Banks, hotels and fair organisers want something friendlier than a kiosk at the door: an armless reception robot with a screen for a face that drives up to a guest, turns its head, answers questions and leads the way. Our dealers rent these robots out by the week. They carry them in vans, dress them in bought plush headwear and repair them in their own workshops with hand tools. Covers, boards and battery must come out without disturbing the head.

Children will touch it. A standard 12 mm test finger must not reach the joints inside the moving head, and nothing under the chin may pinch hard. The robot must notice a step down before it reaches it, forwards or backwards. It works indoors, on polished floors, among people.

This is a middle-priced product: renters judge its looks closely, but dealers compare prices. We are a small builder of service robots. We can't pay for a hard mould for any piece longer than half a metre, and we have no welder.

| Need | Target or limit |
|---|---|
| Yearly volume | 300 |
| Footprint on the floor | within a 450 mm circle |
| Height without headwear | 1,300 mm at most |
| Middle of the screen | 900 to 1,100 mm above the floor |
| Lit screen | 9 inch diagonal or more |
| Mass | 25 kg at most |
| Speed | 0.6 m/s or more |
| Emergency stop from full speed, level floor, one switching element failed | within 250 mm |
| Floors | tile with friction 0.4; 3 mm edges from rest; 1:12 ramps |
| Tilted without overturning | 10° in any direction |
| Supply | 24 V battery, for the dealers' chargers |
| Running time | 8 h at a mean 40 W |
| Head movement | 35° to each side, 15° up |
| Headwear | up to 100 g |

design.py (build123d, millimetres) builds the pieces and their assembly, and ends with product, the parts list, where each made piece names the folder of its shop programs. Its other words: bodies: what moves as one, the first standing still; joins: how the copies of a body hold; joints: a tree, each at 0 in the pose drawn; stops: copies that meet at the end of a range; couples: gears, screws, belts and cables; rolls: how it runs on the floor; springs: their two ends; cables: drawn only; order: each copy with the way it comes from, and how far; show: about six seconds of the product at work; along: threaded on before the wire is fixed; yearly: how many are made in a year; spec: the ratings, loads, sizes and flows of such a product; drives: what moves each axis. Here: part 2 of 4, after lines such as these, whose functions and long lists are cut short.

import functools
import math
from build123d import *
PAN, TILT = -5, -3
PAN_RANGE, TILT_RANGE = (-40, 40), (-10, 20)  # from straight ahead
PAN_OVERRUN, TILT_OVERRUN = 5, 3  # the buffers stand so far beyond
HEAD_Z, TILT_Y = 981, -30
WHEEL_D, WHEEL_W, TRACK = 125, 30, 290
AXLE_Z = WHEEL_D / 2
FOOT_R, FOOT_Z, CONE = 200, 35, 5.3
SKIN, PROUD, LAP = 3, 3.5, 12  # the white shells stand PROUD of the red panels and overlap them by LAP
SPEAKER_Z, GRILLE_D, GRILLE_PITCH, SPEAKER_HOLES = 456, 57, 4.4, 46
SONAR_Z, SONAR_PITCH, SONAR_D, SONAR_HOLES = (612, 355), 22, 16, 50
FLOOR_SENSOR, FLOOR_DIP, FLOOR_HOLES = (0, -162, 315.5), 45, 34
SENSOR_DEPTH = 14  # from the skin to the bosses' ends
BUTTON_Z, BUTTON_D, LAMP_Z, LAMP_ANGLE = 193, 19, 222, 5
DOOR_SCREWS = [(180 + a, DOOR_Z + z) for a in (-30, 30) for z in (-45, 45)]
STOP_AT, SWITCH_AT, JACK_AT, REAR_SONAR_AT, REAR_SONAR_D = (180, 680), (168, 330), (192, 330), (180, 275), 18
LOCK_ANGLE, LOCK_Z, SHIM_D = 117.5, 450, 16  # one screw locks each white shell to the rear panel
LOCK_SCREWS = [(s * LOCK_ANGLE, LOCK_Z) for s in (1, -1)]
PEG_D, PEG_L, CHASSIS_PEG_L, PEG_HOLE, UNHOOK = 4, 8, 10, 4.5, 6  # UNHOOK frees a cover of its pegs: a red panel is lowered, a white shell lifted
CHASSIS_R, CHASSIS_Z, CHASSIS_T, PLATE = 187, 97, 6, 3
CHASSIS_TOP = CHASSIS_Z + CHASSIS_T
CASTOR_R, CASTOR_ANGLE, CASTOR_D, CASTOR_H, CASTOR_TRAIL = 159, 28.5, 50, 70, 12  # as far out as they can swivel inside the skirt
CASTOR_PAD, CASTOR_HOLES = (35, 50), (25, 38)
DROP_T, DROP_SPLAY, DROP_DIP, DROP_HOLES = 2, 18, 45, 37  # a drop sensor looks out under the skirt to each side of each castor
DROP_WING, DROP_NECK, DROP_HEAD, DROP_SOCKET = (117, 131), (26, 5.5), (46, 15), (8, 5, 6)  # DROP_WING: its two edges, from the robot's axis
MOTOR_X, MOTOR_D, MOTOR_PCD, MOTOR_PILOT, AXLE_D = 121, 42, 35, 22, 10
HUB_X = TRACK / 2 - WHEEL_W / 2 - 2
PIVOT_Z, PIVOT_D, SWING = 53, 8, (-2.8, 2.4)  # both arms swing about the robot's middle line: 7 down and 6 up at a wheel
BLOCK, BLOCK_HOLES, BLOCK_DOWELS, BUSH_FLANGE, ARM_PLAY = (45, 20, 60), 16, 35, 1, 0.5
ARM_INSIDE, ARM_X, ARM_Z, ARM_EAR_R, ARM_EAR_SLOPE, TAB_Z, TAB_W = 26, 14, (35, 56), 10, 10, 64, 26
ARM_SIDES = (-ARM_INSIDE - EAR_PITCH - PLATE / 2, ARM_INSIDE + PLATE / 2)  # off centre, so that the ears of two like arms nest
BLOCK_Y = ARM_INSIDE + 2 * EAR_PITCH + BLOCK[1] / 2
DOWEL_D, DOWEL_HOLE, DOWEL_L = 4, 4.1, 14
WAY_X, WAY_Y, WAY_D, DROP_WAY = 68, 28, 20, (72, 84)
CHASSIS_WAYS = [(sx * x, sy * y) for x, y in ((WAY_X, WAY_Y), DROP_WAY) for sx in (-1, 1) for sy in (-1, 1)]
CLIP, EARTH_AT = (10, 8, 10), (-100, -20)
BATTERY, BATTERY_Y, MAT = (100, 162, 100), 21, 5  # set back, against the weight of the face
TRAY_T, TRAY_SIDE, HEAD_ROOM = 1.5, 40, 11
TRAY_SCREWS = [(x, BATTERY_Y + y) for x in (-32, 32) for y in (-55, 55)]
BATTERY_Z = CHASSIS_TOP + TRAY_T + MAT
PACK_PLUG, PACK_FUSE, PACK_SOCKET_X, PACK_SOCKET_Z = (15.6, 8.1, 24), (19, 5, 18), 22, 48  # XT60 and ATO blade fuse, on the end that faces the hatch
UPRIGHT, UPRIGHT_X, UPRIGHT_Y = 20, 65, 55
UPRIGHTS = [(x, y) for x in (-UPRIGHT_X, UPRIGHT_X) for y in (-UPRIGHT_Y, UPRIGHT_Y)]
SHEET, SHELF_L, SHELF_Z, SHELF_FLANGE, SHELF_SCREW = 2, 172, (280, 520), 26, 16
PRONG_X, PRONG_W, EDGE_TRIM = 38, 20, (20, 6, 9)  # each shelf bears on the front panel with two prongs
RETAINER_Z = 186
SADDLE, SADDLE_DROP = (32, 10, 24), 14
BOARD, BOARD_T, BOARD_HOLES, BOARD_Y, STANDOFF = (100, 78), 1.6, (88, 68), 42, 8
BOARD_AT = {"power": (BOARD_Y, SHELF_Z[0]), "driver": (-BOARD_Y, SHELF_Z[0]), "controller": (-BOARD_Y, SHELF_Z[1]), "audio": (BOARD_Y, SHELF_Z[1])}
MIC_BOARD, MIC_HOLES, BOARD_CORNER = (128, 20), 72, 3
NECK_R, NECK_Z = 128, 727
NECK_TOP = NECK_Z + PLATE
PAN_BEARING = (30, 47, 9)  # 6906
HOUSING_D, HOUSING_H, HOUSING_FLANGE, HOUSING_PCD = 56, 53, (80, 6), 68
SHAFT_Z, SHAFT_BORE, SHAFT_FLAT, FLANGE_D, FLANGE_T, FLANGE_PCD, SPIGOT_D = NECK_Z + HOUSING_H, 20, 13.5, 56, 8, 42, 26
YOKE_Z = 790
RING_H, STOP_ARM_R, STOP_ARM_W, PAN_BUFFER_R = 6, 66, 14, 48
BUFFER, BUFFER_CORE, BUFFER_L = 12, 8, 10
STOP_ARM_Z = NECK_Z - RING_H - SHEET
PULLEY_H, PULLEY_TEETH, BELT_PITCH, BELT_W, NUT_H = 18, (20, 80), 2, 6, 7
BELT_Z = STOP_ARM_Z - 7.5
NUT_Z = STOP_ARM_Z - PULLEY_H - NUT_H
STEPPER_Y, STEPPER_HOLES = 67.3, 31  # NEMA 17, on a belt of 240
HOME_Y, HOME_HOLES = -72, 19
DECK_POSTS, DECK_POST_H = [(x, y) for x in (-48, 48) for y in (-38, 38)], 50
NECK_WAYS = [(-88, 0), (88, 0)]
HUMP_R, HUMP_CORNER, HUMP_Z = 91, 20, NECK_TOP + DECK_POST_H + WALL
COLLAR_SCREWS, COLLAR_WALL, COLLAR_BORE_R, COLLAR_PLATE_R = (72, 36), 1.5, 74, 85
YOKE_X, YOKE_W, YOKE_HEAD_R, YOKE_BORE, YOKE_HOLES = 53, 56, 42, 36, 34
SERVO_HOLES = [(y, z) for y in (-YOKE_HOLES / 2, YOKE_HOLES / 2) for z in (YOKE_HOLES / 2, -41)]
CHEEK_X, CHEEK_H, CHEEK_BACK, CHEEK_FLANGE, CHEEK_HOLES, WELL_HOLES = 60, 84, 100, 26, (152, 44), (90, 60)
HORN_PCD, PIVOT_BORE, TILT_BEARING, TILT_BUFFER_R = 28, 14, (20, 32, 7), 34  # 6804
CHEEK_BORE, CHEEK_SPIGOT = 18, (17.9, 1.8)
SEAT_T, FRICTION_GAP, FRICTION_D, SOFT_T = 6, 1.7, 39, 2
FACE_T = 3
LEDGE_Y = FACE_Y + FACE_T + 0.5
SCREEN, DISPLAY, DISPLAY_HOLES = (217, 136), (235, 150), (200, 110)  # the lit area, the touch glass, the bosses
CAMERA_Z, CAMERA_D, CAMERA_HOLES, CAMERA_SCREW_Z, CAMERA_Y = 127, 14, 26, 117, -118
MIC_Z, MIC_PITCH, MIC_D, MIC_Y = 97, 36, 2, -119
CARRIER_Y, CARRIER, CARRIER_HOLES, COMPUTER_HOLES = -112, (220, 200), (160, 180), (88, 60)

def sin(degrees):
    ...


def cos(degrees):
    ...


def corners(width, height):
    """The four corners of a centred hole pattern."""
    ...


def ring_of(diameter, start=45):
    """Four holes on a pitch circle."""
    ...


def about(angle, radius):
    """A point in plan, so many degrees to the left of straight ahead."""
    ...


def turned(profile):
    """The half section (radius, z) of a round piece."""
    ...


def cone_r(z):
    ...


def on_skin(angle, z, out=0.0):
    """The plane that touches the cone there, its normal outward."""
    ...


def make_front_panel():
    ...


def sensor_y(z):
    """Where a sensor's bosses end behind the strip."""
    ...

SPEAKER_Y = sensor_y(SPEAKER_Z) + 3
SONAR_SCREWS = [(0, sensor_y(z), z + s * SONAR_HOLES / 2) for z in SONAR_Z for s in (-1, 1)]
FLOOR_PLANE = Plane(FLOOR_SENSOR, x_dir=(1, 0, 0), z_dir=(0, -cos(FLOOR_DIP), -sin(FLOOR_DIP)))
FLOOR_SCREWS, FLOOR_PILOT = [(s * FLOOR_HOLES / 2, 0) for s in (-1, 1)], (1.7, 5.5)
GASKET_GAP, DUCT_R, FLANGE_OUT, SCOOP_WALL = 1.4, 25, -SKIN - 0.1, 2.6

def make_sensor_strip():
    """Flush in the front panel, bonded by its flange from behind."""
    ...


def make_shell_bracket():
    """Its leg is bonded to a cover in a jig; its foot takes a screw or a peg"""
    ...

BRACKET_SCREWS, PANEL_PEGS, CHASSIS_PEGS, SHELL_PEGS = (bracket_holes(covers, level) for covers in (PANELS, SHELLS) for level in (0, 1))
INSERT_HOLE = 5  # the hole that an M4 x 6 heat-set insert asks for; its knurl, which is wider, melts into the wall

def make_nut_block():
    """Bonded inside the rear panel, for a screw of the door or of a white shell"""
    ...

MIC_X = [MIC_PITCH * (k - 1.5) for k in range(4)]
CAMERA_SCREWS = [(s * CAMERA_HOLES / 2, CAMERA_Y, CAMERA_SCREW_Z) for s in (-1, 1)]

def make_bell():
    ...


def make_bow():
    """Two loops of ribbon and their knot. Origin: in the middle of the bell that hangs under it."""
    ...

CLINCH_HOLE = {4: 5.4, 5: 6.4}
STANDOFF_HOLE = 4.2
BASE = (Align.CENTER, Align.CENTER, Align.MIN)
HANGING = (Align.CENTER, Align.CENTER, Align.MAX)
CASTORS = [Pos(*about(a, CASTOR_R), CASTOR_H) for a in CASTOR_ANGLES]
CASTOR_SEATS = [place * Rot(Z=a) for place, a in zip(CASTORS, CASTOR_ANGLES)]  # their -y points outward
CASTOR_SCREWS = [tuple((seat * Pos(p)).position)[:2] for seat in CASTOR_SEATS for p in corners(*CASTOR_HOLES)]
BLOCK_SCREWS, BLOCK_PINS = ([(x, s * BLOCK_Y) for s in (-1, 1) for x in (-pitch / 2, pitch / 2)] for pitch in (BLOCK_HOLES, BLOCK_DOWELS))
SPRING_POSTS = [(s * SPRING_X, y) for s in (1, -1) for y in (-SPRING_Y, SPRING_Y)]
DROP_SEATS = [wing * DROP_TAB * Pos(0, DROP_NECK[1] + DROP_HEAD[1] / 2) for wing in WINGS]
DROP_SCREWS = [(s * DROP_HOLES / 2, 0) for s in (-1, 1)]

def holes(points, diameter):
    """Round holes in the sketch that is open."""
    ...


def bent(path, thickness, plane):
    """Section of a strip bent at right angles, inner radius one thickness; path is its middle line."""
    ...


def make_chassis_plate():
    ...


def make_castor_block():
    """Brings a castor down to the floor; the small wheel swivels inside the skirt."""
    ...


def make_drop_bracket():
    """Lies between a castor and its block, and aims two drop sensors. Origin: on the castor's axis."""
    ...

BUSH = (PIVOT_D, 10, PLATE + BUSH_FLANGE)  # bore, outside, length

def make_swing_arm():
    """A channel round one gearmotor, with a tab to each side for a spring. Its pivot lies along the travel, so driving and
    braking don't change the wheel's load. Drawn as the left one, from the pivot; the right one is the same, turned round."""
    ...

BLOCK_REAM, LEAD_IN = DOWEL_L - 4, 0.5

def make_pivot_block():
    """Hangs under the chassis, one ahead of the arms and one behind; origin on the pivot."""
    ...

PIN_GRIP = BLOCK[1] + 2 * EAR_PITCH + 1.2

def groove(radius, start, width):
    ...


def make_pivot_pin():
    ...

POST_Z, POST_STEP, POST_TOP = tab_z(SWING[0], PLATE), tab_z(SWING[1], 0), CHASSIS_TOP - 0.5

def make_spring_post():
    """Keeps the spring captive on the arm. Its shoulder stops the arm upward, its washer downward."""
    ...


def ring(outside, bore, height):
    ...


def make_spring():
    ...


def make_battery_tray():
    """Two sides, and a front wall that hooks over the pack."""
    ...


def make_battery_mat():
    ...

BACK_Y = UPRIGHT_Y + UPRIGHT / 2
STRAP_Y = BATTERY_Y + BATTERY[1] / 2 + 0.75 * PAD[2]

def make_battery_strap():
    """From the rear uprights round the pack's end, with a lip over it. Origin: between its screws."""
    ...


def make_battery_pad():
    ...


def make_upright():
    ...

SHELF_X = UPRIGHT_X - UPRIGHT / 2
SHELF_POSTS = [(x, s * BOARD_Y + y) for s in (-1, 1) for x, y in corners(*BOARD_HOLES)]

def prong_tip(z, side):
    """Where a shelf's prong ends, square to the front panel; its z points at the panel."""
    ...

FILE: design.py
def shelf_at(z):
    half = SHELF_X - SHEET / 2
    with BuildPart() as shelf:
        with BuildSketch():
            with Locations([(s * PRONG_X, 0) for s in (-1, 1)]):
                Rectangle(PRONG_W, FOOT_R, align=(Align.CENTER, Align.MAX))
        extrude(amount=-SHEET)
        for side in (-1, 1):
            with Locations(Pos(0, 0, -z) * prong_tip(z, side).location):
                Box(3 * PRONG_W, 4 * SHEET, FOOT_R, align=BASE, mode=Mode.SUBTRACT)
        fillet(shelf.edges().filter_by(Axis.Z).sort_by(Axis.Y)[:4], 1.5)
        extrude(bent([(-half, -SHELF_FLANGE), (-half, -SHEET / 2), (half, -SHEET / 2), (half, -SHELF_FLANGE)], SHEET, Plane.XZ), SHELF_L / 2, both=True)
        with Locations(SHELF_POSTS):
            Cylinder(STANDOFF_HOLE / 2, 4 * SHEET, mode=Mode.SUBTRACT)
        with Locations([Plane((0, s * UPRIGHT_Y, -SHELF_SCREW), z_dir=(1, 0, 0)) for s in (-1, 1)]):
            Cylinder(CLINCH_HOLE[4] / 2, 2 * SHELF_X + 2, mode=Mode.SUBTRACT)
    return shelf.part


def make_lower_shelf():
    return shelf_at(SHELF_Z[0])


def make_upper_shelf():
    return shelf_at(SHELF_Z[1])


def make_board():
    """The power, driver, controller and audio boards share this outline."""
    with BuildPart() as board:
        with BuildSketch():
            RectangleRounded(*BOARD, BOARD_CORNER)
            holes(corners(*BOARD_HOLES), 3.2)
        extrude(amount=BOARD_T)
    return board.part


def make_mic_board():
    with BuildPart() as board:
        with BuildSketch():
            RectangleRounded(*MIC_BOARD, BOARD_CORNER)
            holes([(s * MIC_HOLES / 2, 0) for s in (-1, 1)], 2.7)
            holes([(x, 0) for x in MIC_X], 0.5)  # sound ports
        extrude(amount=BOARD_T)
    return board.part


# ================================================================ Pan

PAN_STOP = PAN_RANGE[1] + PAN_OVERRUN + math.degrees(math.asin((BUFFER + STOP_ARM_W) / 2 / PAN_BUFFER_R))
PAN_BUFFERS = [about(s * PAN_STOP, PAN_BUFFER_R) for s in (-1, 1)]
HOME_SCREWS = [(s * HOME_HOLES / 2, HOME_Y) for s in (-1, 1)]
STEPPER_SCREWS = [(x, STEPPER_Y + y) for x, y in corners(STEPPER_HOLES, STEPPER_HOLES)]


def make_neck_plate():
    with BuildPart() as plate:
        with BuildSketch():
            Circle(NECK_R)
            Circle(HOUSING_D / 2 - 0.85, mode=Mode.SUBTRACT)
            holes(ring_of(HOUSING_PCD), CLINCH_HOLE[5])
            holes(PANEL_PEGS + SHELL_PEGS, PEG_HOLE)
            holes(UPRIGHTS, 5.5)
            holes(DECK_POSTS, 4.5)
            holes(NECK_WAYS, WAY_D)
            holes(PAN_BUFFERS, CLINCH_HOLE[5])
            holes(HOME_SCREWS, 3)  # tapped
            with Locations((0, NECK_R)):  # the stepper slides out at the back
                SlotCenterToCenter(2 * (NECK_R - STEPPER_Y + 2), 22.4, rotation=90, mode=Mode.SUBTRACT)
            with Locations(STEPPER_SCREWS):  # slots to tension the belt
                SlotOverall(7.4, 3.4, rotation=90, mode=Mode.SUBTRACT)
        extrude(amount=PLATE)
    return plate.part


BOND, SLIP = 0.04, 0.02  # on the diameter: outer rings are bonded in, inner rings slide on
SEAT_R, PAN_W, FLOAT = (PAN_BEARING[1] + BOND) / 2, PAN_BEARING[2], 0.3
HOUSING_OUTSIDE = [(HOUSING_D / 2 - 1.5, 0), (HOUSING_D / 2 - 1, 0.5), (HOUSING_D / 2 - 1, PLATE), (HOUSING_FLANGE[0] / 2, PLATE), (HOUSING_FLANGE[0] / 2, PLATE + HOUSING_FLANGE[1]),
                   (HOUSING_D / 2, PLATE + HOUSING_FLANGE[1]), (HOUSING_D / 2, HOUSING_H - 0.5), (HOUSING_D / 2 - 0.5, HOUSING_H)]
HOUSING_INSIDE = [(SEAT_R + 0.5, 0), (SEAT_R, 0.5), (SEAT_R, PAN_W + FLOAT), (SEAT_R - 2, PAN_W + FLOAT), (SEAT_R - 2, HOUSING_H - PAN_W), (SEAT_R, HOUSING_H - PAN_W),
                  (SEAT_R, HOUSING_H - 0.5), (SEAT_R + 0.5, HOUSING_H)]


def make_pan_housing():
    with BuildPart() as housing:
        revolve(turned(HOUSING_OUTSIDE + HOUSING_INSIDE[::-1]), Axis.Z)
        with Locations(ring_of(HOUSING_PCD)):
            Cylinder(2.75, 30, mode=Mode.SUBTRACT)
    return housing.part


JOURNAL_R, SHAFT_END, SHAFT_TOP = (PAN_BEARING[0] - SLIP) / 2, NUT_Z - 2 - SHAFT_Z, YOKE_Z - SHAFT_Z
SHAFT_RELIEF = (JOURNAL_R - 1.2, NUT_Z + NUT_H + 1 - SHAFT_Z, 4)  # radius, from, width: ends the M30 x 1.5 thread
FLAT_TOP = STOP_ARM_Z + SHEET + 1 - SHAFT_Z
SHAFT_OUTSIDE = [(JOURNAL_R - 1, SHAFT_END), (JOURNAL_R, SHAFT_END + 1), (JOURNAL_R, 0), (JOURNAL_R + 2, 0), (JOURNAL_R + 2, SHAFT_TOP - FLANGE_T), (FLANGE_D / 2, SHAFT_TOP - FLANGE_T),
                 (FLANGE_D / 2, SHAFT_TOP), (SPIGOT_D / 2, SHAFT_TOP), (SPIGOT_D / 2, SHAFT_TOP + 5), (SPIGOT_D / 2 - 0.5, SHAFT_TOP + 5.5)]
YOKE_DOWELS = [(s * FLANGE_PCD / 2, 0) for s in (-1, 1)]
SHAFT_INSIDE = [(SHAFT_BORE / 2 + 1, SHAFT_END), (SHAFT_BORE / 2, SHAFT_END + 1), (SHAFT_BORE / 2, SHAFT_TOP + 4.5), (SHAFT_BORE / 2 + 1, SHAFT_TOP + 5.5)]


def make_pan_shaft():
    """Hollow for the head's cables; the flat drives the pulley and the stop arm."""
    with BuildPart() as shaft:
        revolve(turned(SHAFT_OUTSIDE + SHAFT_INSIDE[::-1]), Axis.Z)
        revolve(groove(*SHAFT_RELIEF), Axis.Z, mode=Mode.SUBTRACT)
        with Locations((0, SHAFT_FLAT, FLAT_TOP)):
            Box(30, 5, FLAT_TOP - SHAFT_END, align=(Align.CENTER, Align.MIN, Align.MAX), mode=Mode.SUBTRACT)
        with Locations([(x, y, SHAFT_TOP) for x, y in ring_of(FLANGE_PCD)]):
            Cylinder(2, FLANGE_T, align=HANGING, mode=Mode.SUBTRACT)  # tapped
        with Locations([(x, y, SHAFT_TOP) for x, y in YOKE_DOWELS]):
            Cylinder(DOWEL_D / 2, FLANGE_T, align=HANGING, mode=Mode.SUBTRACT)  # reamed
    return shaft.part


SPACER_D, SPACER_BORE, SPACER_H = 34.5, 30.2, HOUSING_H - 2 * PAN_W


def spacer_of(height):
    with BuildPart() as spacer:
        add(ring(SPACER_D, SPACER_BORE, height))
        chamfer(spacer.edges().filter_by(GeomType.CIRCLE).group_by(SortBy.RADIUS)[0], LEAD_IN)
    return spacer.part


def make_bearing_spacer():
    return spacer_of(SPACER_H)


def make_spacer_ring():
    return spacer_of(RING_H)


def make_stop_arm():
    """Meets the buffers, and its tip breaks the home switch's beam."""
    with BuildPart() as arm:
        with BuildSketch():
            Circle(JOURNAL_R + 7)
            with Locations((0, -STOP_ARM_R / 2)):
                RectangleRounded(STOP_ARM_W, STOP_ARM_R, 1.5)
            with BuildSketch(mode=Mode.SUBTRACT):
                Circle(JOURNAL_R + 0.15)
                split(bisect_by=Plane.XZ.offset(-SHAFT_FLAT - 0.15))
        extrude(amount=SHEET)
    return arm.part


# ================================================================ Tilt and head frame

TILT_MIDDLE, TILT_SWEEP = sum(TILT_RANGE) / 2, (TILT_RANGE[1] - TILT_RANGE[0]) / 2 + TILT_OVERRUN
TILT_BUFFER = (TILT_Y - TILT_BUFFER_R * cos(TILT_MIDDLE), HEAD_Z + TILT_BUFFER_R * sin(TILT_MIDDLE))


def yoke_arm(side, foot, reach, screws, collar_hole):
    """An L whose foot lies on the pan shaft, clocked by two dowels. side: 1 is the left one."""
    top = HEAD_Z - YOKE_Z
    with BuildPart() as arm:
        extrude(bent([(-side * reach, foot + PLATE / 2), (side * (YOKE_X - PLATE / 2), foot + PLATE / 2), (side * (YOKE_X - PLATE / 2), 30)], PLATE, Plane.XZ), YOKE_W / 2, both=True)
        with BuildSketch(Plane.YZ.offset(side * YOKE_X)):
            Polygon((-YOKE_W / 2, 30), (YOKE_W / 2, 30), (TILT_Y + YOKE_HEAD_R - 2, top), (TILT_Y - YOKE_HEAD_R + 2, top), align=None)
            with Locations((TILT_Y, top)):
                Circle(YOKE_HEAD_R)
                Circle(YOKE_BORE / 2, mode=Mode.SUBTRACT)
            holes([(TILT_Y + y, top + z) for y, z in screws], 3.4)
            holes([(TILT_BUFFER[0], TILT_BUFFER[1] - YOKE_Z)], CLINCH_HOLE[5])
        extrude(amount=-side * PLATE)
        with BuildSketch():
            Circle(SPIGOT_D / 2 + 0.15)
            with Locations(ring_of(FLANGE_PCD)):
                Circle(2.25)
            with Locations(YOKE_DOWELS):
                Circle(DOWEL_HOLE / 2)  # drilled after bending
            with GridLocations(*COLLAR_SCREWS, 2, 2):
                Circle(collar_hole / 2)
        extrude(amount=3 * PLATE, mode=Mode.SUBTRACT)
    return arm.part


def make_servo_arm():
    return yoke_arm(-1, 0, 44, SERVO_HOLES, 3)  # tapped for the collar plate


def make_idler_arm():
    return yoke_arm(1, PLATE, 44, corners(YOKE_HOLES, YOKE_HOLES), 4.5)


TILT_SEAT_R, TILT_W = (TILT_BEARING[1] + BOND) / 2, TILT_BEARING[2]
SEAT_OUTSIDE = [(27.5, -PLATE - SEAT_T), (28, 0.5 - PLATE - SEAT_T), (28, -PLATE), (YOKE_BORE / 2 - 0.1, -PLATE), (YOKE_BORE / 2 - 0.1, -0.4), (YOKE_BORE / 2 - 0.5, 0)]
SEAT_INSIDE = [(TILT_SEAT_R - 1.5, -PLATE - SEAT_T), (TILT_SEAT_R - 1.5, -TILT_W), (TILT_SEAT_R, -TILT_W), (TILT_SEAT_R, -0.4), (TILT_SEAT_R + 0.4, 0)]


def make_bearing_seat():
    """Inside the idler arm; origin on the arm's outer face."""
    with BuildPart() as seat:
        revolve(turned(SEAT_OUTSIDE + SEAT_INSIDE[::-1]), Axis.Z)
        with GridLocations(YOKE_HOLES, YOKE_HOLES, 2, 2):
            Cylinder(1.5, 30, mode=Mode.SUBTRACT)  # tapped
    return seat.part


PIVOT_R, PIVOT_TOP = (TILT_BEARING[0] - SLIP) / 2, CHEEK_X - YOKE_X
PIVOT_END = PIVOT_TOP + CHEEK_SPIGOT[1]
PIVOT_GROOVE = (9.5, -TILT_W - 1.4, 1.3)  # for a DIN 471 size 20 ring
PIVOT_OUTSIDE = [(PIVOT_R - 0.6, -TILT_W - 4), (PIVOT_R, -TILT_W - 3.4), (PIVOT_R, 0), (PIVOT_R + 1.5, 0), (PIVOT_R + 1.5, FRICTION_GAP), (FRICTION_D / 2, FRICTION_GAP),
                 (FRICTION_D / 2, PIVOT_TOP), (CHEEK_SPIGOT[0] / 2, PIVOT_TOP), (CHEEK_SPIGOT[0] / 2, PIVOT_END - LEAD_IN), (CHEEK_SPIGOT[0] / 2 - LEAD_IN, PIVOT_END)]


def make_tilt_pivot():
    """Hollow for the head's cables; its spigot centres the cheek."""
    with BuildPart() as pivot:
        revolve(turned([(PIVOT_BORE / 2, PIVOT_OUTSIDE[0][1]), *PIVOT_OUTSIDE, (PIVOT_BORE / 2, PIVOT_END)]), Axis.Z)
        revolve(groove(*PIVOT_GROOVE), Axis.Z, mode=Mode.SUBTRACT)
        with Locations(ring_of(HORN_PCD)):
            Cylinder(1.5, 30, mode=Mode.SUBTRACT)  # tapped
    return pivot.part


def make_friction_washer():
    """Squeezed to FRICTION_GAP, it damps the gears' play. It doesn't hold the head: without power that sinks onto its buffers."""
    return ring(FRICTION_D, TILT_BEARING[1] + 0.6, SOFT_T)


CHEEK_FRONT = CARRIER_Y + SHEET


def make_cheek():
    """Drawn as the left one, from its inner face; the right one is the same, turned over."""
    slot = BUFFER + 1.5
    sweep = TILT_SWEEP - math.degrees((slot - BUFFER) / 2 / TILT_BUFFER_R)
    front, back = CHEEK_FRONT + SHEET / 2, CHEEK_BACK - SHEET / 2
    with BuildPart() as cheek:
        extrude(bent([(CHEEK_FLANGE, front), (SHEET / 2, front), (SHEET / 2, back), (SHEET - CHEEK_FLANGE, back)], SHEET, Plane.XY), CHEEK_H / 2, both=True)
        with BuildSketch(Plane.YZ):
            with Locations((TILT_Y, 0)):
                Circle(CHEEK_BORE / 2)
                with Locations(ring_of(HORN_PCD)):
                    Circle(1.7)
            SlotArc(Edge.make_circle(TILT_BUFFER_R, Plane((TILT_Y, 0, 0)), 180 - sweep, 180 + sweep), slot)
            with Locations((42, 0)):
                RectangleRounded(76, 54, 12)
        extrude(amount=SHEET, mode=Mode.SUBTRACT)
        for y, (width, height), diameter in ((front, CHEEK_HOLES, 4.5), (back, WELL_HOLES, CLINCH_HOLE[4])):
            with Locations([Plane((width / 2 - CHEEK_X, y, s * height / 2), z_dir=(0, 1, 0)) for s in (-1, 1)]):
                Cylinder(diameter / 2, 2 * SHEET, mode=Mode.SUBTRACT)
    return cheek.part


def make_head_carrier():
    with BuildPart() as carrier:
        with BuildSketch():
            RectangleRounded(*CARRIER, 36)
            with Locations((0, CARRIER[1] / 2)):
                RectangleRounded(MIC_BOARD[0] + 6, 44, 6, mode=Mode.SUBTRACT)
            with Locations((0, -62)):
                RectangleRounded(110, 40, 10, mode=Mode.SUBTRACT)
            holes(corners(*CARRIER_HOLES), 4.5)
            holes(corners(*DISPLAY_HOLES), 3.4)
            holes(corners(*COMPUTER_HOLES), STANDOFF_HOLE)
            holes(corners(*CHEEK_HOLES), CLINCH_HOLE[4])
        extrude(amount=SHEET)
    return carrier.part


def make_speaker_gasket():
    return ring(2 * DUCT_R + 5, 2 * DUCT_R - 2, SOFT_T)



def stack(*steps, bore=0):
    """Round steps (diameter, from, to) along z."""
    with BuildPart() as unit:
        for diameter, low, high in steps:
            with Locations((0, 0, low)):
                Cylinder(diameter / 2, high - low, align=BASE)
        if bore:
            Cylinder(bore / 2, 400, mode=Mode.SUBTRACT)
    return unit.part


def make_gearmotor():
    """Gearbox, motor and encoder along -z from the mounting face."""
    with BuildPart() as motor:
        add(stack((MOTOR_PILOT, 0, 2), (MOTOR_D, -42, 0), (MOTOR_D - 2, -97, -42), (36, -111, -97)))
        Cylinder(6.05, 40, mode=Mode.SUBTRACT)
        with Locations(ring_of(MOTOR_PCD)):
            Cylinder(2, 18, mode=Mode.SUBTRACT)
    return motor.part


HUB_L, KEY = WHEEL_W, (3, 3, 16)
KEY_AT = (AXLE_D / 2 - 1.8, 0, HUB_X - MOTOR_X + HUB_L / 2)


def make_motor_shaft():
    """10 mm, with a DIN 6885 keyway and an M4 end thread."""
    shoulder = HUB_X - MOTOR_X
    with BuildPart() as shaft:
        add(stack((12, -19.95, shoulder), (AXLE_D, shoulder, shoulder + HUB_L - 0.5)))
        with Locations(KEY_AT):
            Box(*KEY, align=(Align.MIN, Align.CENTER, Align.CENTER), mode=Mode.SUBTRACT)
        with Locations((0, 0, shoulder + HUB_L)):
            Cylinder(2, 12, align=HANGING, mode=Mode.SUBTRACT)
    return shaft.part


def make_key():
    with BuildPart() as key:
        Box(*KEY, align=(Align.MIN, Align.CENTER, Align.CENTER))
    return key.part


RIM_D = WHEEL_D - 24


def make_wheel_hub():
    rim = RIM_D / 2
    with BuildPart() as hub:
        revolve(turned([(AXLE_D / 2 + 0.015, 0), (11, 0), (12, 14), (rim - 3, 14), (rim - 3, 2), (rim, 2), (rim, WHEEL_W + 2), (rim - 3, WHEEL_W + 2), (rim - 3, 19), (12, 19), (11, HUB_L), (AXLE_D / 2 + 0.015, HUB_L)]), Axis.Z)
        Box(AXLE_D / 2 + 1.4, KEY[1] + 0.02, 80, align=(Align.MIN, Align.CENTER, Align.CENTER), mode=Mode.SUBTRACT)
        with PolarLocations(30, 6):
            Cylinder(9, 80, mode=Mode.SUBTRACT)
    return hub.part


def make_tyre():
    with BuildPart() as tyre:
        add(stack((WHEEL_D, 2, WHEEL_W + 2), bore=RIM_D))
        fillet(tyre.edges().filter_by(GeomType.CIRCLE).group_by(SortBy.RADIUS)[-1], 7)
    return tyre.part


CASTOR_AXLE, CASTOR_PLATE = CASTOR_D / 2 - CASTOR_H, 2


def make_castor_plate():
    with BuildPart() as plate:
        with BuildSketch():
            RectangleRounded(*CASTOR_PAD, 4)
            holes(corners(*CASTOR_HOLES), 4.5)
        extrude(amount=-CASTOR_PLATE)
        add(stack((28, -6, -CASTOR_PLATE), (8, -11.2, -6), (12, -12.5, -11.2)))
    return plate.part


def make_castor_fork():
    with BuildPart() as fork:
        with BuildSketch(Plane.YZ):
            Polygon((-10, -9), (CASTOR_TRAIL - 6, CASTOR_AXLE - 3), (CASTOR_TRAIL + 7, CASTOR_AXLE), (14, -9), align=None)
            with Locations((CASTOR_TRAIL, CASTOR_AXLE)):
                Circle(7)
        extrude(amount=12, both=True)
        with Locations((0, 0, -11.1)):
            Box(20, 120, 120, align=HANGING, mode=Mode.SUBTRACT)
        add(stack((32, -11.1, -6.05)))
        Cylinder(4.05, 40, mode=Mode.SUBTRACT)
        with Locations(Plane((0, CASTOR_TRAIL, CASTOR_AXLE), z_dir=(1, 0, 0))):
            Cylinder(3, 26)
    return fork.part


def make_castor_wheel():
    with BuildPart() as wheel:
        add(stack((CASTOR_D, -9, 9)))
        fillet(wheel.edges().filter_by(GeomType.CIRCLE), 5)
        add(stack((14, -9.8, 9.8)))
        Cylinder(3.04, 40, mode=Mode.SUBTRACT)
    return wheel.part


def make_bush():
    with BuildPart() as bush:
        add(stack((15, 0, BUSH_FLANGE), (BUSH[1] + 0.04, BUSH_FLANGE - BUSH[2], 0), bore=BUSH[0] + 0.04))
        for end in (0, -1):
            chamfer(bush.edges().filter_by(GeomType.CIRCLE).group_by(Axis.Z)[end], 0.3)
    return bush.part


def make_edge_trim():
    """On a prong's tip, its round nose toward +z."""
    length, height, depth = EDGE_TRIM
    with BuildPart() as trim:
        with BuildSketch(Plane.YZ):
            Circle(height / 2)
            Rectangle(height, depth - height / 2, align=(Align.CENTER, Align.MAX))
            Rectangle(SHEET, depth, align=(Align.CENTER, Align.MAX), mode=Mode.SUBTRACT)
        extrude(amount=length / 2, both=True)
    return trim.part


def make_shell_shim():
    """Fills the gap between the rear panel and a white shell at its screw, and follows their curve."""
    radius = cone_r(LOCK_Z) / cos(CONE)
    with BuildPart() as shim:
        with BuildSketch(Plane.XZ):
            with Locations((0, -radius)):
                Circle(radius + PROUD - SKIN)
                Circle(radius, mode=Mode.SUBTRACT)
        extrude(amount=SHIM_D, both=True)
        Cylinder(SHIM_D / 2, 4, mode=Mode.INTERSECT)
        Cylinder(2.15, 4, mode=Mode.SUBTRACT)
    return shim.part


def make_grommet(plate):
    return stack((WAY_D + 2, -2, 0), (WAY_D, 0, plate), (WAY_D + 5, plate, plate + 2), bore=WAY_D - 5)


def make_cable_bush():
    """Lines the idle pivot and the cheek's hole; its barbs catch behind the pivot."""
    end, bore, shank = PIVOT_OUTSIDE[0][1] - PIVOT_TOP - SHEET - 0.3, PIVOT_BORE / 2 - 1, PIVOT_BORE / 2 - 0.05
    with BuildPart() as bush:
        revolve(turned([(bore, 1.5), (bore + 4.5, 1.5), (bore + 4.5, 0), (shank, 0), (shank, end), (shank + 0.55, end), (shank - 0.3, end - 2.5), (bore, end - 2.5)]), Axis.Z)
        with Locations((0, 0, end)):
            with PolarLocations(bore, 4):
                Box(5, 1.5, 20, mode=Mode.SUBTRACT)
    return bush.part


def eared(size, pitch, ear, hole):
    """A small box on z = 0, with two screw ears of thickness ear along x."""
    with BuildPart() as unit:
        Box(*size, align=BASE)
        with BuildSketch():
            SlotCenterToCenter(pitch, 7.5)
            holes([(-pitch / 2, 0), (pitch / 2, 0)], hole)
        extrude(amount=ear)
    return unit.part


def make_drop_sensor():
    with BuildPart() as sensor:
        add(eared((29.5, 13, 12), DROP_HOLES, 2, 3.2))
        with GridLocations(19, 0, 2, 1):
            Cylinder(3.5, 13.5, align=BASE)
        Box(*DROP_SOCKET, align=HANGING)  # JST PH, three ways
    return sensor.part


def make_home_switch():
    """A light barrier, its slot toward +y."""
    with BuildPart() as switch:
        add(eared((10, 8, 13), HOME_HOLES, 2, 3.2))
        with Locations((0, 6, 0)):
            Box(10, 14, 13, align=BASE)
        with Locations((0, 10, RING_H + SHEET / 2)):
            Box(12, 12, 5, mode=Mode.SUBTRACT)
    return switch.part


PACK_END = Plane((0, BATTERY[1] / 2, PACK_SOCKET_Z), x_dir=(-1, 0, 0), z_dir=(0, 1, 0))
PACK_RIM, PACK_GRIP = 3, 10  # how far the sockets stand out, and how deep they are


def make_battery():
    """Its handle, its socket and its fuse holder face the hatch."""
    with BuildPart() as pack:
        Box(*BATTERY, align=BASE)
        fillet(pack.edges(), 4)
        with BuildSketch(Plane((0, BATTERY[1] / 2, 12))):
            RectangleRounded(84, 56, 10)
            RectangleRounded(72, 44, 4, mode=Mode.SUBTRACT)
        extrude(amount=10)
        for x, (width, height, _) in ((-PACK_SOCKET_X, PACK_PLUG), (PACK_SOCKET_X, PACK_FUSE)):
            with Locations(PACK_END), Locations((x, 0, PACK_RIM)):
                Box(width + 6, height + 6, PACK_RIM, align=HANGING)
                Box(width - 0.04, height - 0.04, PACK_GRIP, align=HANGING, mode=Mode.SUBTRACT)
    return pack.part


def plug_in(size):
    """A plug or a blade fuse, from its tip."""
    with BuildPart() as plug:
        Box(*size, align=BASE)
        chamfer(plug.edges().group_by(Axis.Z)[0], LEAD_IN)
    return plug.part


def make_sonar():
    with BuildPart() as sonar:
        with BuildSketch():
            RectangleRounded(20, SONAR_HOLES + 8, 2)
            holes([(0, s * SONAR_HOLES / 2) for s in (-1, 1)], 3.2)
        extrude(amount=-BOARD_T)
        with GridLocations(0, SONAR_PITCH, 1, 2):
            Cylinder(SONAR_D / 2, SENSOR_DEPTH - 1.5, align=BASE)
            with Locations((0, 0, SENSOR_DEPTH - 3.5)):
                Cylinder(SONAR_D / 2 - 1.5, 3, align=BASE, mode=Mode.SUBTRACT)
        Box(12, 8, 8, align=HANGING)  # socket
    return sonar.part


def make_floor_sensor():
    with BuildPart() as sensor:
        with BuildSketch():
            RectangleRounded(FLOOR_HOLES + 7, 12, 2)
            holes(FLOOR_SCREWS, 2.4)
        extrude(amount=-BOARD_T)
        Cylinder(3, 5, align=BASE)
        Box(16, 6, 6, align=HANGING)  # socket
    return sensor.part


def make_rear_sonar():
    with BuildPart() as sonar:
        add(stack((REAR_SONAR_D + 4, 0, 2), (REAR_SONAR_D, -14, 0), (16, -28, -14)))
        with Locations((0, 0, 2)):
            Cylinder(7, 0.5, align=HANGING, mode=Mode.SUBTRACT)
    return sonar.part


def make_speaker():
    with BuildPart() as speaker:
        with BuildSketch():
            RectangleRounded(SPEAKER_HOLES + 10, SPEAKER_HOLES + 10, 5)
            holes(corners(SPEAKER_HOLES, SPEAKER_HOLES), 3.2)
        extrude(amount=-2)
        Cylinder(DUCT_R + 1, 32, align=HANGING)  # back box
        Cone(8, DUCT_R - 2, 7, align=HANGING, mode=Mode.SUBTRACT)
    return speaker.part


def make_power_button():
    with BuildPart() as button:
        add(stack((BUTTON_D + 3, 0, 1.5), (BUTTON_D, -14, 0), (16, -30, -14), (15, 1.5, 2)))
        chamfer(button.edges().filter_by(GeomType.CIRCLE).group_by(SortBy.RADIUS)[-1].sort_by(Axis.Z)[-1], 0.8)
    return button.part


def make_stop_button():
    with BuildPart() as button:
        add(stack((40, 14, 26), (20, 6, 14), (29, 0, 6), (22, -16, 0), (20, -38, -16)))
        fillet(button.edges().group_by(Axis.Z)[-1], 6)
    return button.part


def make_power_switch():
    with BuildPart() as switch:
        add(stack((23, 0, 2), (20, -14, 0), (16, -24, -14)))
        with BuildSketch(Plane.YZ):
            Polygon((-7, 2), (7, 2), (7, 5.5), (-7, 2.5), align=None)
        extrude(amount=5, both=True)
    return switch.part


def make_jack():
    with BuildPart() as jack:
        add(stack((10, 0, 2), (8, -8, 0), (6.5, -13, -8)))
        with Locations((0, 0, 2)):
            Cylinder(2.8, 10, align=HANGING, mode=Mode.SUBTRACT)
    return jack.part


def make_lamp():
    with BuildPart() as lamp:
        add(stack((3.8, 0, 1), (3, 1, 3.66)))
        with Locations((0, 0, 3.66)):
            Sphere(1.5)
        Box(3, 0.5, 4, align=HANGING)
    return lamp.part


def make_stepper():
    """NEMA 17; its face on z = 0, the shaft toward -z."""
    with BuildPart() as motor:
        Box(42.3, 42.3, 40, align=BASE)
        chamfer(motor.edges().filter_by(Axis.Z), 4)
        Cylinder(11, 2, align=HANGING)
        Cylinder(2.53, 30, mode=Mode.SUBTRACT)
        with GridLocations(STEPPER_HOLES, STEPPER_HOLES, 2, 2):
            Cylinder(1.5, 2 * 5, mode=Mode.SUBTRACT)
        with Locations((24, 0, 34)):
            Box(6, 16, 8)  # socket
    return motor.part


def make_stepper_shaft():
    with BuildPart() as shaft:
        add(stack((5, -24, 14.95)))
        with Locations((0, 2, -4)):
            Box(6, 2, 20, align=(Align.CENTER, Align.MIN, Align.MAX), mode=Mode.SUBTRACT)
    return shaft.part


def tip_r(teeth):
    """GT2: the belt's cord lies 0.254 over the teeth."""
    return teeth * BELT_PITCH / math.pi / 2 - 0.254


def pulley(teeth, bore, hub, hub_z, screw_z, screw_d):
    """Origin: in the middle of the belt."""
    with BuildPart() as wheel:
        with BuildSketch():
            Circle(tip_r(teeth))
            with PolarLocations(tip_r(teeth) - 0.2, teeth):
                Circle(0.57, mode=Mode.SUBTRACT)
        extrude(amount=BELT_W / 2 + 0.5, both=True)
        for s in (-1, 1):
            with Locations((0, 0, s * (BELT_W / 2 + 1))):
                Cylinder(tip_r(teeth) + 2, 1)
        for low, high in hub_z:
            add(stack((hub, low, high)))
        Cylinder(bore / 2, 60, mode=Mode.SUBTRACT)
        with Locations(Plane((0, 0, screw_z), z_dir=(0, 1, 0))):
            Cylinder(screw_d / 2, hub, align=BASE, mode=Mode.SUBTRACT)
    return wheel.part


BIG_HUB, BIG_SCREW_Z, SMALL_HUB, SMALL_SCREW_Z = 42, -7.5, 16, 7.5


def make_pan_pulley():
    return pulley(PULLEY_TEETH[1], PAN_BEARING[0] + 0.03, BIG_HUB, [(NUT_Z + NUT_H - BELT_Z, -4.5), (4.5, STOP_ARM_Z - BELT_Z)], BIG_SCREW_Z, 4)


def make_motor_pulley():
    return pulley(PULLEY_TEETH[0], 5.02, SMALL_HUB, [(4.5, 11)], SMALL_SCREW_Z, 3)

def make_belt():
    with BuildPart() as belt:
        with BuildSketch():
            for grow, mode in ((0.63, Mode.ADD), (0.01, Mode.SUBTRACT)):
                small, big = (tip_r(n) + grow for n in PULLEY_TEETH)
                lean = math.degrees(math.asin((big - small) / STEPPER_Y))
                near, far = (big * cos(lean), big * sin(lean)), (small * cos(lean), STEPPER_Y + small * sin(lean))
                with BuildLine():
                    ThreePointArc(near, (0, -big), (-near[0], near[1]))
                    Line((-near[0], near[1]), (-far[0], far[1]))
                    ThreePointArc((-far[0], far[1]), (0, STEPPER_Y + small), far)
                    Line(far, near)
                make_face(mode=mode)
        extrude(amount=BELT_W / 2, both=True)
    return belt.part


def make_locknut():
    """KM6, M30 x 1.5"""
    with BuildPart() as nut:
        add(stack((45, 0, NUT_H), bore=PAN_BEARING[0]))
        with PolarLocations(22.5, 4):
            Box(4, 5, 20, mode=Mode.SUBTRACT)
    return nut.part


def make_inner_ring(bore, outside, width):
    with BuildPart() as race:
        add(stack((bore + 0.32 * (outside - bore), 0, width), bore=bore))
    return race.part


def make_outer_ring(bore, outside, width):
    """With its balls and shields."""
    with BuildPart() as race:
        add(stack((outside, 0, width), bore=outside - 0.28 * (outside - bore)))
        add(stack((outside - 1, 0.3, width - 0.3), bore=bore + 0.32 * (outside - bore) + 0.1))
    return race.part


def make_peg():
    with BuildPart() as peg:
        revolve(turned([(0, 0), (PEG_HOLE / 2, 0), (PEG_HOLE / 2, PLATE), (PEG_D / 2, PLATE), (PEG_D / 2, PEG_L - 1.5), (PEG_D / 2 - 1, PEG_L), (0, PEG_L)]), Axis.Z)
    return peg.part


def make_saddle(width, length, height):
    """The cables pass along y."""
    with BuildPart() as saddle:
        Box(width, length, height, align=BASE)
        with Locations((0, 0, height / 2)):
            Box(width - 4, length, height - 4, mode=Mode.SUBTRACT)
        fillet(saddle.edges().filter_by(Axis.Y).group_by(Axis.Z)[-1], 3)
        with Locations((0, 0, height)):
            Box(1, length, 6, mode=Mode.SUBTRACT)
    return saddle.part


def make_servo():
    """Its mounting face on z = 0, the horn toward +z; y is up."""
    with BuildPart() as servo:
        with BuildSketch():
            with Locations((0, -12)):
                RectangleRounded(42, 66, 3)
        extrude(amount=-38)
        add(stack((YOKE_BORE - 0.2, 0, PLATE - 0.5)))  # pilot
        chamfer(servo.edges().group_by(Axis.Z)[-1], LEAD_IN)
        Cylinder(5.05, 20, mode=Mode.SUBTRACT)
        with Locations(SERVO_HOLES):
            Cylinder(1.5, 16, mode=Mode.SUBTRACT)
    return servo.part


HORN_TOP = CHEEK_X - YOKE_X + PLATE


def make_servo_horn():
    with BuildPart() as horn:
        add(stack((10, -9.95, PLATE), (34, PLATE, HORN_TOP), (CHEEK_SPIGOT[0], HORN_TOP, HORN_TOP + CHEEK_SPIGOT[1])))
        chamfer(horn.edges().group_by(Axis.Z)[-1], LEAD_IN)
        with Locations([(x, y, HORN_TOP) for x, y in ring_of(HORN_PCD)]):
            Cylinder(1.5, 14, mode=Mode.SUBTRACT)
    return horn.part


def make_display():
    """Its bosses on z = 0, the touch glass toward +z."""
    back, front = 8, CARRIER_Y - LEDGE_Y - GASKET_GAP
    with BuildPart() as display:
        with Locations((0, 0, back)):
            Box(*DISPLAY, front - back, align=BASE)
        with GridLocations(*DISPLAY_HOLES, 2, 2):
            Cylinder(4, back, align=BASE)
            Cylinder(1.5, back, align=BASE, mode=Mode.SUBTRACT)
        with Locations((0, -58, 1)):
            Box(70, 22, back - 1, align=BASE)  # its driver board and socket
    return display.part


def make_computer():
    with BuildPart() as computer:
        with BuildSketch():
            RectangleRounded(COMPUTER_HOLES[0] + 10, COMPUTER_HOLES[1] + 10, 3)
            holes(corners(*COMPUTER_HOLES), 3.2)
        extrude(amount=BOARD_T)
        Box(40, 40, 5, align=BASE)
        with GridLocations(5.5, 0, 8, 1):
            Box(1.5, 40, 15, align=BASE)  # heat sink
        with Locations([(x, s * 29) for x in (-22, 0, 22) for s in (-1, 1)]):
            Box(15, 9, 8, align=BASE)  # sockets
    return computer.part


def make_camera():
    with BuildPart() as camera:
        with BuildSketch():
            with Locations((0, -2)):
                RectangleRounded(34, 26, 2)
            holes([(x, z - CAMERA_Z) for x, _, z in CAMERA_SCREWS], 2.4)
        extrude(amount=-BOARD_T)
        add(stack((CAMERA_D, 0, CAMERA_Y - LEDGE_Y + FACE_T)))
        with Locations((0, 0, CAMERA_Y - LEDGE_Y + FACE_T)):
            Cone(2.5, 5, 1.5, align=HANGING, mode=Mode.SUBTRACT)
        Box(12, 6, 6, align=HANGING)  # socket
    return camera.part


# ================================================================ Standard parts

HEADS = {"ISO4762": {3: (5.5, 3, 2.5), 4: (7, 4, 3), 5: (8.5, 5, 4)}, "ISO7380": {3: (5.7, 1.65, 2), 4: (7.6, 2.2, 2.5), 5: (9.5, 2.75, 3)}, "TAPPING": {2.2: (4.2, 1.8, 1.5), 2.9: (5.5, 2.4, 2)}}


@functools.cache
def make_screw(kind, d, length):
    head, height, key = HEADS[kind][d]
    crest = [(head / 2, height - 0.3), (head / 2 - 0.3, height)] if kind == "ISO4762" else [(head / 2, 0.15 * height), (0.42 * head, 0.6 * height), (0.26 * head, height)]
    tip = [(0.3, -length), (d / 2, 0.8 * d - length)] if kind == "TAPPING" else [(0.38 * d, -length), (d / 2, 0.12 * d - length)]
    with BuildPart() as screw:
        revolve(turned([(0, -length), *tip, (d / 2, 0), (head / 2, 0), *crest, (0, height)]), Axis.Z)
        with BuildSketch(Plane.XY.offset(height)):
            RegularPolygon(key / 2, 6, major_radius=False)
        extrude(amount=-0.55 * height, mode=Mode.SUBTRACT)
    return screw.part


def make_set_screw(d, length):
    with BuildPart() as screw:
        revolve(turned([(0, -length), (0.38 * d, -length), (d / 2, 0.12 * d - length), (d / 2, 0), (0, 0)]), Axis.Z)
        with BuildSketch():
            RegularPolygon(d / 4, 6, major_radius=False)
        extrude(amount=-0.39 * length, mode=Mode.SUBTRACT)
    return screw.part


def make_dowel(length):
    with BuildPart() as dowel:
        Cylinder(DOWEL_D / 2, length, align=BASE)
        chamfer(dowel.edges().filter_by(GeomType.CIRCLE), 0.4)
    return dowel.part


def make_hexagon(flats, bore, height):
    with BuildPart() as nut:
        with BuildSketch():
            RegularPolygon(flats / 2, 6, major_radius=False)
            Circle(bore / 2, mode=Mode.SUBTRACT)
        extrude(amount=height)
    return nut.part


@functools.cache
def make_clinch_nut(d):
    return stack(({4: 7.9, 5: 8.7}[d], 0, 2), (CLINCH_HOLE[d], -0.9, 0), bore=d)


def make_clip(outside, bore, thickness, gap):
    with BuildPart() as clip:
        add(ring(outside, bore, thickness))
        Box(outside, gap, 4, align=(Align.MIN, Align.CENTER, Align.CENTER), mode=Mode.SUBTRACT)
    return clip.part


# ================================================================ Assembly

NECK = Rot(Z=PAN)
YOKE = NECK * Pos(0, 0, YOKE_Z)
PIVOT = NECK * Pos(0, TILT_Y, HEAD_Z)
TILTED = PIVOT * Rot(X=-TILT)
HEAD = TILTED * Pos(0, -TILT_Y, 0)
ROTOR = Pos(0, STEPPER_Y, 0)
UP, DOWN, LEFT, RIGHT, FRONT, BACK = (0, 0, 1), (0, 0, -1), (1, 0, 0), (-1, 0, 0), (0, -1, 0), (0, 1, 0)
SIDES = (1, -1)  # left, right


def at(point, axis):
    """A place whose z points along axis; its y points up where it can."""
    return Plane(point, x_dir=(1, 0, 0) if axis[2] else (-axis[1], axis[0], 0), z_dir=axis).location


def laid(points, z, axis=UP):
    return [at((x, y, z), axis) for x, y in points]


def axle(side, x):
    return at((side * x, 0, AXLE_Z), (side, 0, 0))


def swing_pivot(end, y):
    """end: -1 is the front one. Its z points away from the middle."""
    return at((0, end * y, PIVOT_Z), (0, end, 0))


def behind(points, thickness):
    """Screws that go in from the back, through a part of that thickness."""
    return [at((x, y + thickness, z), BACK) for x, y, z in points]


def panel_nut(angle, z, corner_r):
    """Inside a panel, its corners on the hollow skin."""
    return on_skin(angle, z, -SKIN - corner_r ** 2 / 2 / (cone_r(z) - SKIN)).location * Rot(X=180)


def board_place(name):
    if name == "mic":
        return HEAD * at((0, MIC_Y, MIC_Z), BACK)
    y, z = BOARD_AT[name]
    return Pos(0, y, z - SHEET + STANDOFF)


def drop_lead(k):
    """Sensor k's lead, under the chassis: its socket, the bend behind that, and the bend under its grommet."""
    sensor, z = DROPS[k - 1], CHASSIS_Z - CLIP[2] / 2
    socket, knee = ((sensor * Pos(0, 0, -depth)).position for depth in (DROP_SOCKET[2], (z - sensor.position.Z) / sin(DROP_DIP)))
    return socket, knee, Vector(math.copysign(DROP_WAY[0] + (-1.5 if k in INNER_DROPS else 1.5), knee.X), math.copysign(DROP_WAY[1], knee.Y), z)


ARMS = [Pos(0, 0, PIVOT_Z) * Rot(Z=turn) for turn in (0, 180)]
ENDS = (-1, 1)  # front, rear
PIN_HEAD_Y = BLOCK_Y + BLOCK[1] / 2
PRONGS = [prong_tip(z, s).location for z in SHELF_Z for s in SIDES]
PACK_SOCKET, PACK_HOLDER = (Pos(0, BATTERY_Y, BATTERY_Z) * PACK_END.location * Pos(-s * PACK_SOCKET_X, 0, PACK_RIM - PACK_GRIP) for s in SIDES)
NUT_BLOCKS = DOOR_SCREWS + LOCK_SCREWS
DROPS = [castor * seat for castor in CASTOR_SEATS for seat in sorted(DROP_SEATS, key=lambda seat: abs((castor * seat).position.X))]
INNER_DROPS = range(1, len(DROPS), 2)  # nearer to the middle line; their leads are the longer ones
CLIPS = [Plane((knee + way_up) / 2, x_dir=(way_up - knee).cross(Vector(UP)), z_dir=DOWN).offset(-CLIP[2] / 2).location for _, knee, way_up in map(drop_lead, INNER_DROPS)]
STRAP_SCREWS = [(s * UPRIGHT_X, BACK_Y, RETAINER_Z) for s in SIDES]
SHELF_SPOTS = [(s, y, z - SHELF_SCREW) for z in SHELF_Z for s in SIDES for y in (-UPRIGHT_Y, UPRIGHT_Y)]
WHEEL_END = HUB_X + HUB_L
COMPUTER_Y = CARRIER_Y + STANDOFF
IDLER = PIVOT * at((YOKE_X, 0, 0), LEFT)
SERVO = PIVOT * at((PLATE - YOKE_X, 0, 0), RIGHT)
BUFFERS = laid(PAN_BUFFERS, NECK_Z, DOWN) + [NECK * at((s * YOKE_X, *TILT_BUFFER), (s, 0, 0)) for s in SIDES]
SADDLES = [at((s * SHELF_X, 0, z - SADDLE_DROP), (s, 0, 0)) for z in SHELF_Z for s in SIDES] + [HEAD * at((CHEEK_X + SHEET, TILT_Y, CHEEK_H / 2 - SADDLE[1] / 2 - 2), LEFT)]

if __name__ == "__main__":
    bracket, block, bush, pin, post, spring = make_shell_bracket(), make_pivot_block(), make_bush(), make_pivot_pin(), make_spring_post(), make_spring()
    gearmotor, motor_shaft, key, hub, tyre = make_gearmotor(), make_motor_shaft(), make_key(), make_wheel_hub(), make_tyre()
    castor_plate, castor_fork, castor_wheel, drop_sensor = make_castor_plate(), make_castor_fork(), make_castor_wheel(), make_drop_sensor()
    upright, board, cheek, sonar, grommet = make_upright(), make_board(), make_cheek(), make_sonar(), make_grommet(CHASSIS_T)
    swing_arm, drop_bracket, clip, neck_grommet, chassis_peg = make_swing_arm(), make_drop_bracket(), make_saddle(*CLIP), make_grommet(PLATE), make_dowel(CHASSIS_PEG_L)
    castor_block, dowel, edge_trim, shim = make_castor_block(), make_dowel(DOWEL_L), make_edge_trim(), make_shell_shim()
    nut_block, peg, lamp, bell, bow, deck_post = make_nut_block(), make_peg(), make_lamp(), make_bell(), make_bow(), make_hexagon(7, 4, DECK_POST_H)
    pan_inner, pan_outer = make_inner_ring(*PAN_BEARING), make_outer_ring(*PAN_BEARING)
    washer, e_clip, standoff, insert = ring(12, 4.3, 1), make_clip(12, 6, 0.7, 5), ring(STANDOFF_HOLE, 3, STANDOFF), stack((INSERT_HOLE, -6, 0), bore=4)
    buffer_core, buffer, saddle = ring(BUFFER_CORE, 5.3, BUFFER_L), ring(BUFFER, BUFFER_CORE - 0.3, BUFFER_L - 0.2), make_saddle(*SADDLE)
    small_washer, thick_washer, low_m5x16 = ring(9, 3.2, 0.8), ring(12, 4.3, 1.6), make_screw("ISO7380", 5, 16)
    m4_nut, m5_nut, castor_nut = make_clinch_nut(4), make_clinch_nut(5), make_hexagon(7, 4, 3.2)
    m3x6, m3x8, m4x8, m4x10, m4x12, m4x30 = (make_screw("ISO7380", *size) for size in ((3, 6), (3, 8), (4, 8), (4, 10), (4, 12), (4, 30)))
    m4x40, m4x14, m5x12, m5x16 = make_screw("ISO7380", 4, 40), make_screw("ISO4762", 4, 14), make_screw("ISO4762", 5, 12), make_screw("ISO4762", 5, 16)
    tapping, small_tapping = make_screw("TAPPING", 2.9, 9.5), make_screw("TAPPING", 2.2, 6.5)

    assembly = Compound(children=[
        Pos(0, 0, CHASSIS_Z) * make_chassis_plate(),  # Chassis plate-1
        *[p * grommet for p in laid(CHASSIS_WAYS, CHASSIS_Z)],  # Grommet
        *[p * chassis_peg for p in laid(CHASSIS_PEGS, CHASSIS_Z)],  # Chassis peg
        Pos(*EARTH_AT, CHASSIS_TOP) * ring(8, 4.3, 1),  # Earth washer-1
        Pos(*EARTH_AT, CHASSIS_TOP + 1) * m4x8,  # Earth screw-1
        *[p * Pos(0, 0, DROP_T) * castor_block for p in CASTOR_SEATS],  # Castor block
        *[p * drop_bracket for p in CASTOR_SEATS],  # Drop bracket
        *[p * castor_plate for p in CASTOR_SEATS],  # Castor plate
        *[p * castor_fork for p in CASTORS],  # Castor fork
        *[p * at((0, CASTOR_TRAIL, CASTOR_AXLE), LEFT) * castor_wheel for p in CASTORS],  # Castor wheel
        *[p * m4x40 for p in laid(CASTOR_SCREWS, CHASSIS_TOP)],  # Castor screw, thread lock
        *[p * castor_nut for p in laid(CASTOR_SCREWS, CASTOR_H - CASTOR_PLATE, DOWN)],  # Castor nut
        *[p * drop_sensor for p in DROPS],  # Drop sensor
        *[sensor * p * m3x6 for sensor in DROPS for p in laid(DROP_SCREWS, 2)],  # Drop sensor screw
        *[p * clip for p in CLIPS],  # Cable clip

        *[p * swing_arm for p in ARMS],  # Swing arm
        *[p * at((0, y + end * PLATE / 2, 0), (0, end, 0)) * bush for p in ARMS for y, end in zip(ARM_SIDES, ENDS)],  # Bush
        *[axle(s, MOTOR_X) * gearmotor for s in SIDES],  # Gearmotor
        *[axle(s, MOTOR_X) * motor_shaft for s in SIDES],  # Gearmotor shaft
        *[axle(s, MOTOR_X + PLATE) * Pos(p) * m4x10 for s in SIDES for p in ring_of(MOTOR_PCD)],  # Gearmotor screw, thread lock
        *[axle(s, MOTOR_X) * Pos(KEY_AT) * key for s in SIDES],  # Key
        *[axle(s, HUB_X) * hub for s in SIDES],  # Wheel hub
        *[axle(s, HUB_X) * tyre for s in SIDES],  # Tyre
        *[axle(s, WHEEL_END) * washer for s in SIDES],  # Wheel washer
        *[axle(s, WHEEL_END + 1) * m4x10 for s in SIDES],  # Wheel screw, thread lock
        *[Pos(0, end * BLOCK_Y, PIVOT_Z) * block for end in ENDS],  # Pivot block
        *[p * dowel for p in laid(BLOCK_PINS, CHASSIS_Z - BLOCK_REAM)],  # Block dowel
        *[swing_pivot(end, PIN_HEAD_Y) * Rot(Y=180) * pin for end in ENDS],  # Pivot pin
        *[swing_pivot(end, PIN_HEAD_Y - PIN_GRIP - 0.8) * Rot(Z=90) * e_clip for end in ENDS],  # Pivot clip
        *[p * low_m5x16 for p in laid(BLOCK_SCREWS, CHASSIS_TOP)],  # Block screw
        *[p * post for p in laid(SPRING_POSTS, POST_Z)],  # Spring post
        *[p * spring for p in laid(SPRING_POSTS, TAB_Z)],  # Spring
        *[p * washer for p in laid(SPRING_POSTS, POST_Z, DOWN) + laid(SPRING_POSTS, CHASSIS_TOP)],  # Post washer
        *[p * m4x10 for p in laid(SPRING_POSTS, POST_Z - 1, DOWN) + laid(SPRING_POSTS, CHASSIS_TOP + 1)],  # Post screw, thread lock

        Pos(0, 0, CHASSIS_TOP) * make_battery_tray(),  # Battery tray-1
        *[p * m3x6 for p in laid(TRAY_SCREWS, CHASSIS_TOP + TRAY_T)],  # Tray screw
        Pos(0, 0, CHASSIS_TOP + TRAY_T) * make_battery_mat(),  # Battery mat-1
        Pos(0, BATTERY_Y, BATTERY_Z) * make_battery(),  # Battery-1
        PACK_SOCKET * plug_in(PACK_PLUG),  # Battery plug-1
        PACK_HOLDER * plug_in(PACK_FUSE),  # Main fuse-1
        Pos(0, BACK_Y, RETAINER_Z) * make_battery_strap(),  # Battery strap-1
        at((0, STRAP_Y, RETAINER_Z), FRONT) * make_battery_pad(),  # Battery pad-1
        *[p * make_screw("ISO7380", 4, 16) for p in behind(STRAP_SCREWS, TRAY_T)],  # Strap screw

        *[p * upright for p in laid(UPRIGHTS, CHASSIS_TOP)],  # Upright
        *[p * m5x16 for p in laid(UPRIGHTS, CHASSIS_Z, DOWN) + laid(UPRIGHTS, NECK_TOP)],  # Upright screw
        Pos(0, 0, SHELF_Z[0]) * make_lower_shelf(),  # Lower shelf-1
        Pos(0, 0, SHELF_Z[1]) * make_upper_shelf(),  # Upper shelf-1
        *[p * edge_trim for p in PRONGS],  # Edge trim
        *[at((s * (SHELF_X - SHEET), y, z), (-s, 0, 0)) * m4_nut for s, y, z in SHELF_SPOTS],  # Shelf nut
        *[at((s * (SHELF_X + UPRIGHT), y, z), (s, 0, 0)) * thick_washer for s, y, z in SHELF_SPOTS],  # Shelf washer
        *[at((s * (SHELF_X + UPRIGHT + 1.6), y, z), (s, 0, 0)) * m4x30 for s, y, z in SHELF_SPOTS],  # Shelf screw
        *[p * saddle for p in SADDLES],  # Cable saddle
        *[p * standoff for z in SHELF_Z for p in laid(SHELF_POSTS, z - SHEET)],  # Board standoff
        board_place("power") * board,  # Power board-1
        board_place("driver") * board,  # Driver board-1
        board_place("controller") * board,  # Controller board-1
        board_place("audio") * board,  # Audio board-1
        *[p * m3x6 for z in SHELF_Z for p in laid(SHELF_POSTS, z - SHEET + STANDOFF + BOARD_T)],  # Board screw

        Pos(0, 0, NECK_Z) * make_neck_plate(),  # Neck plate-1
        *[p * peg for p in laid(PANEL_PEGS, NECK_TOP, DOWN) + laid(SHELL_PEGS, NECK_Z)],  # Cover peg
        *[p * neck_grommet for p in laid(NECK_WAYS, NECK_Z)],  # Neck grommet
        *[p * m5_nut for p in laid(ring_of(HOUSING_PCD), NECK_Z, DOWN)],  # Housing nut
        Pos(0, 0, NECK_Z) * make_pan_housing(),  # Pan housing-1
        *[p * m5x12 for p in laid(ring_of(HOUSING_PCD), NECK_TOP + HOUSING_FLANGE[1])],  # Housing screw
        *[Pos(0, 0, z) * pan_outer for z in (NECK_Z, SHAFT_Z - PAN_W)],  # Pan bearing outer ring
        *[Pos(0, 0, z) * pan_inner for z in (NECK_Z, SHAFT_Z - PAN_W)],  # Pan bearing inner ring
        Pos(0, 0, NECK_Z + PAN_W) * make_bearing_spacer(),  # Bearing spacer-1
        NECK * Pos(0, 0, SHAFT_Z) * make_pan_shaft(),  # Pan shaft-1
        *[YOKE * p * dowel for p in laid(YOKE_DOWELS, 1 - FLANGE_T)],  # Yoke dowel
        Pos(0, 0, NECK_Z - RING_H) * make_spacer_ring(),  # Spacer ring-1
        NECK * Pos(0, 0, STOP_ARM_Z) * make_stop_arm(),  # Stop arm-1
        NECK * Pos(0, 0, BELT_Z) * make_pan_pulley(),  # Pan pulley-1
        NECK * at((0, SHAFT_FLAT + 6, BELT_Z + BIG_SCREW_Z), BACK) * make_set_screw(4, 6),  # Pan pulley set screw, thread lock-1
        NECK * Pos(0, 0, NUT_Z) * make_locknut(),  # Locknut, thread lock-1
        ROTOR * Pos(0, 0, NECK_TOP) * make_stepper(),  # Stepper motor-1
        ROTOR * Pos(0, 0, NECK_TOP) * make_stepper_shaft(),  # Stepper shaft-1
        *[p * small_washer for p in laid(STEPPER_SCREWS, NECK_Z, DOWN)],  # Stepper washer
        *[p * m3x8 for p in laid(STEPPER_SCREWS, NECK_Z - 0.8, DOWN)],  # Stepper screw
        ROTOR * Pos(0, 0, BELT_Z) * make_motor_pulley(),  # Motor pulley-1
        ROTOR * at((0, 7, BELT_Z + SMALL_SCREW_Z), BACK) * make_set_screw(3, 5),  # Motor pulley set screw, thread lock-1
        Pos(0, 0, BELT_Z) * make_belt(),  # Belt-1
        Pos(0, HOME_Y, NECK_Z) * Rot(Y=180) * make_home_switch(),  # Home switch-1
        *[p * m3x6 for p in laid(HOME_SCREWS, NECK_Z - 2, DOWN)],  # Home switch screw
        *[p * deck_post for p in laid(DECK_POSTS, NECK_TOP)],  # Deck post
        *[p * m4x10 for p in laid(DECK_POSTS, NECK_Z, DOWN) + laid(DECK_POSTS, HUMP_Z)],  # Deck screw

        Pos() * make_front_panel(),  # Front panel-1
        Pos() * make_sensor_strip(),  # Sensor strip-1
        *[at((0, sensor_y(z), z), FRONT) * sonar for z in SONAR_Z],  # Ultrasonic sensor
        FLOOR_PLANE.location * make_floor_sensor(),  # Floor sensor-1
        *[FLOOR_PLANE.location * p * small_tapping for p in laid(FLOOR_SCREWS, -BOARD_T, DOWN)],  # Floor sensor screw
        *[p * tapping for p in behind(SONAR_SCREWS, BOARD_T)],  # Sensor screw
        at((0, SPEAKER_Y - GASKET_GAP, SPEAKER_Z), BACK) * make_speaker_gasket(),  # Speaker gasket-1
        at((0, SPEAKER_Y, SPEAKER_Z), FRONT) * make_speaker(),  # Speaker-1
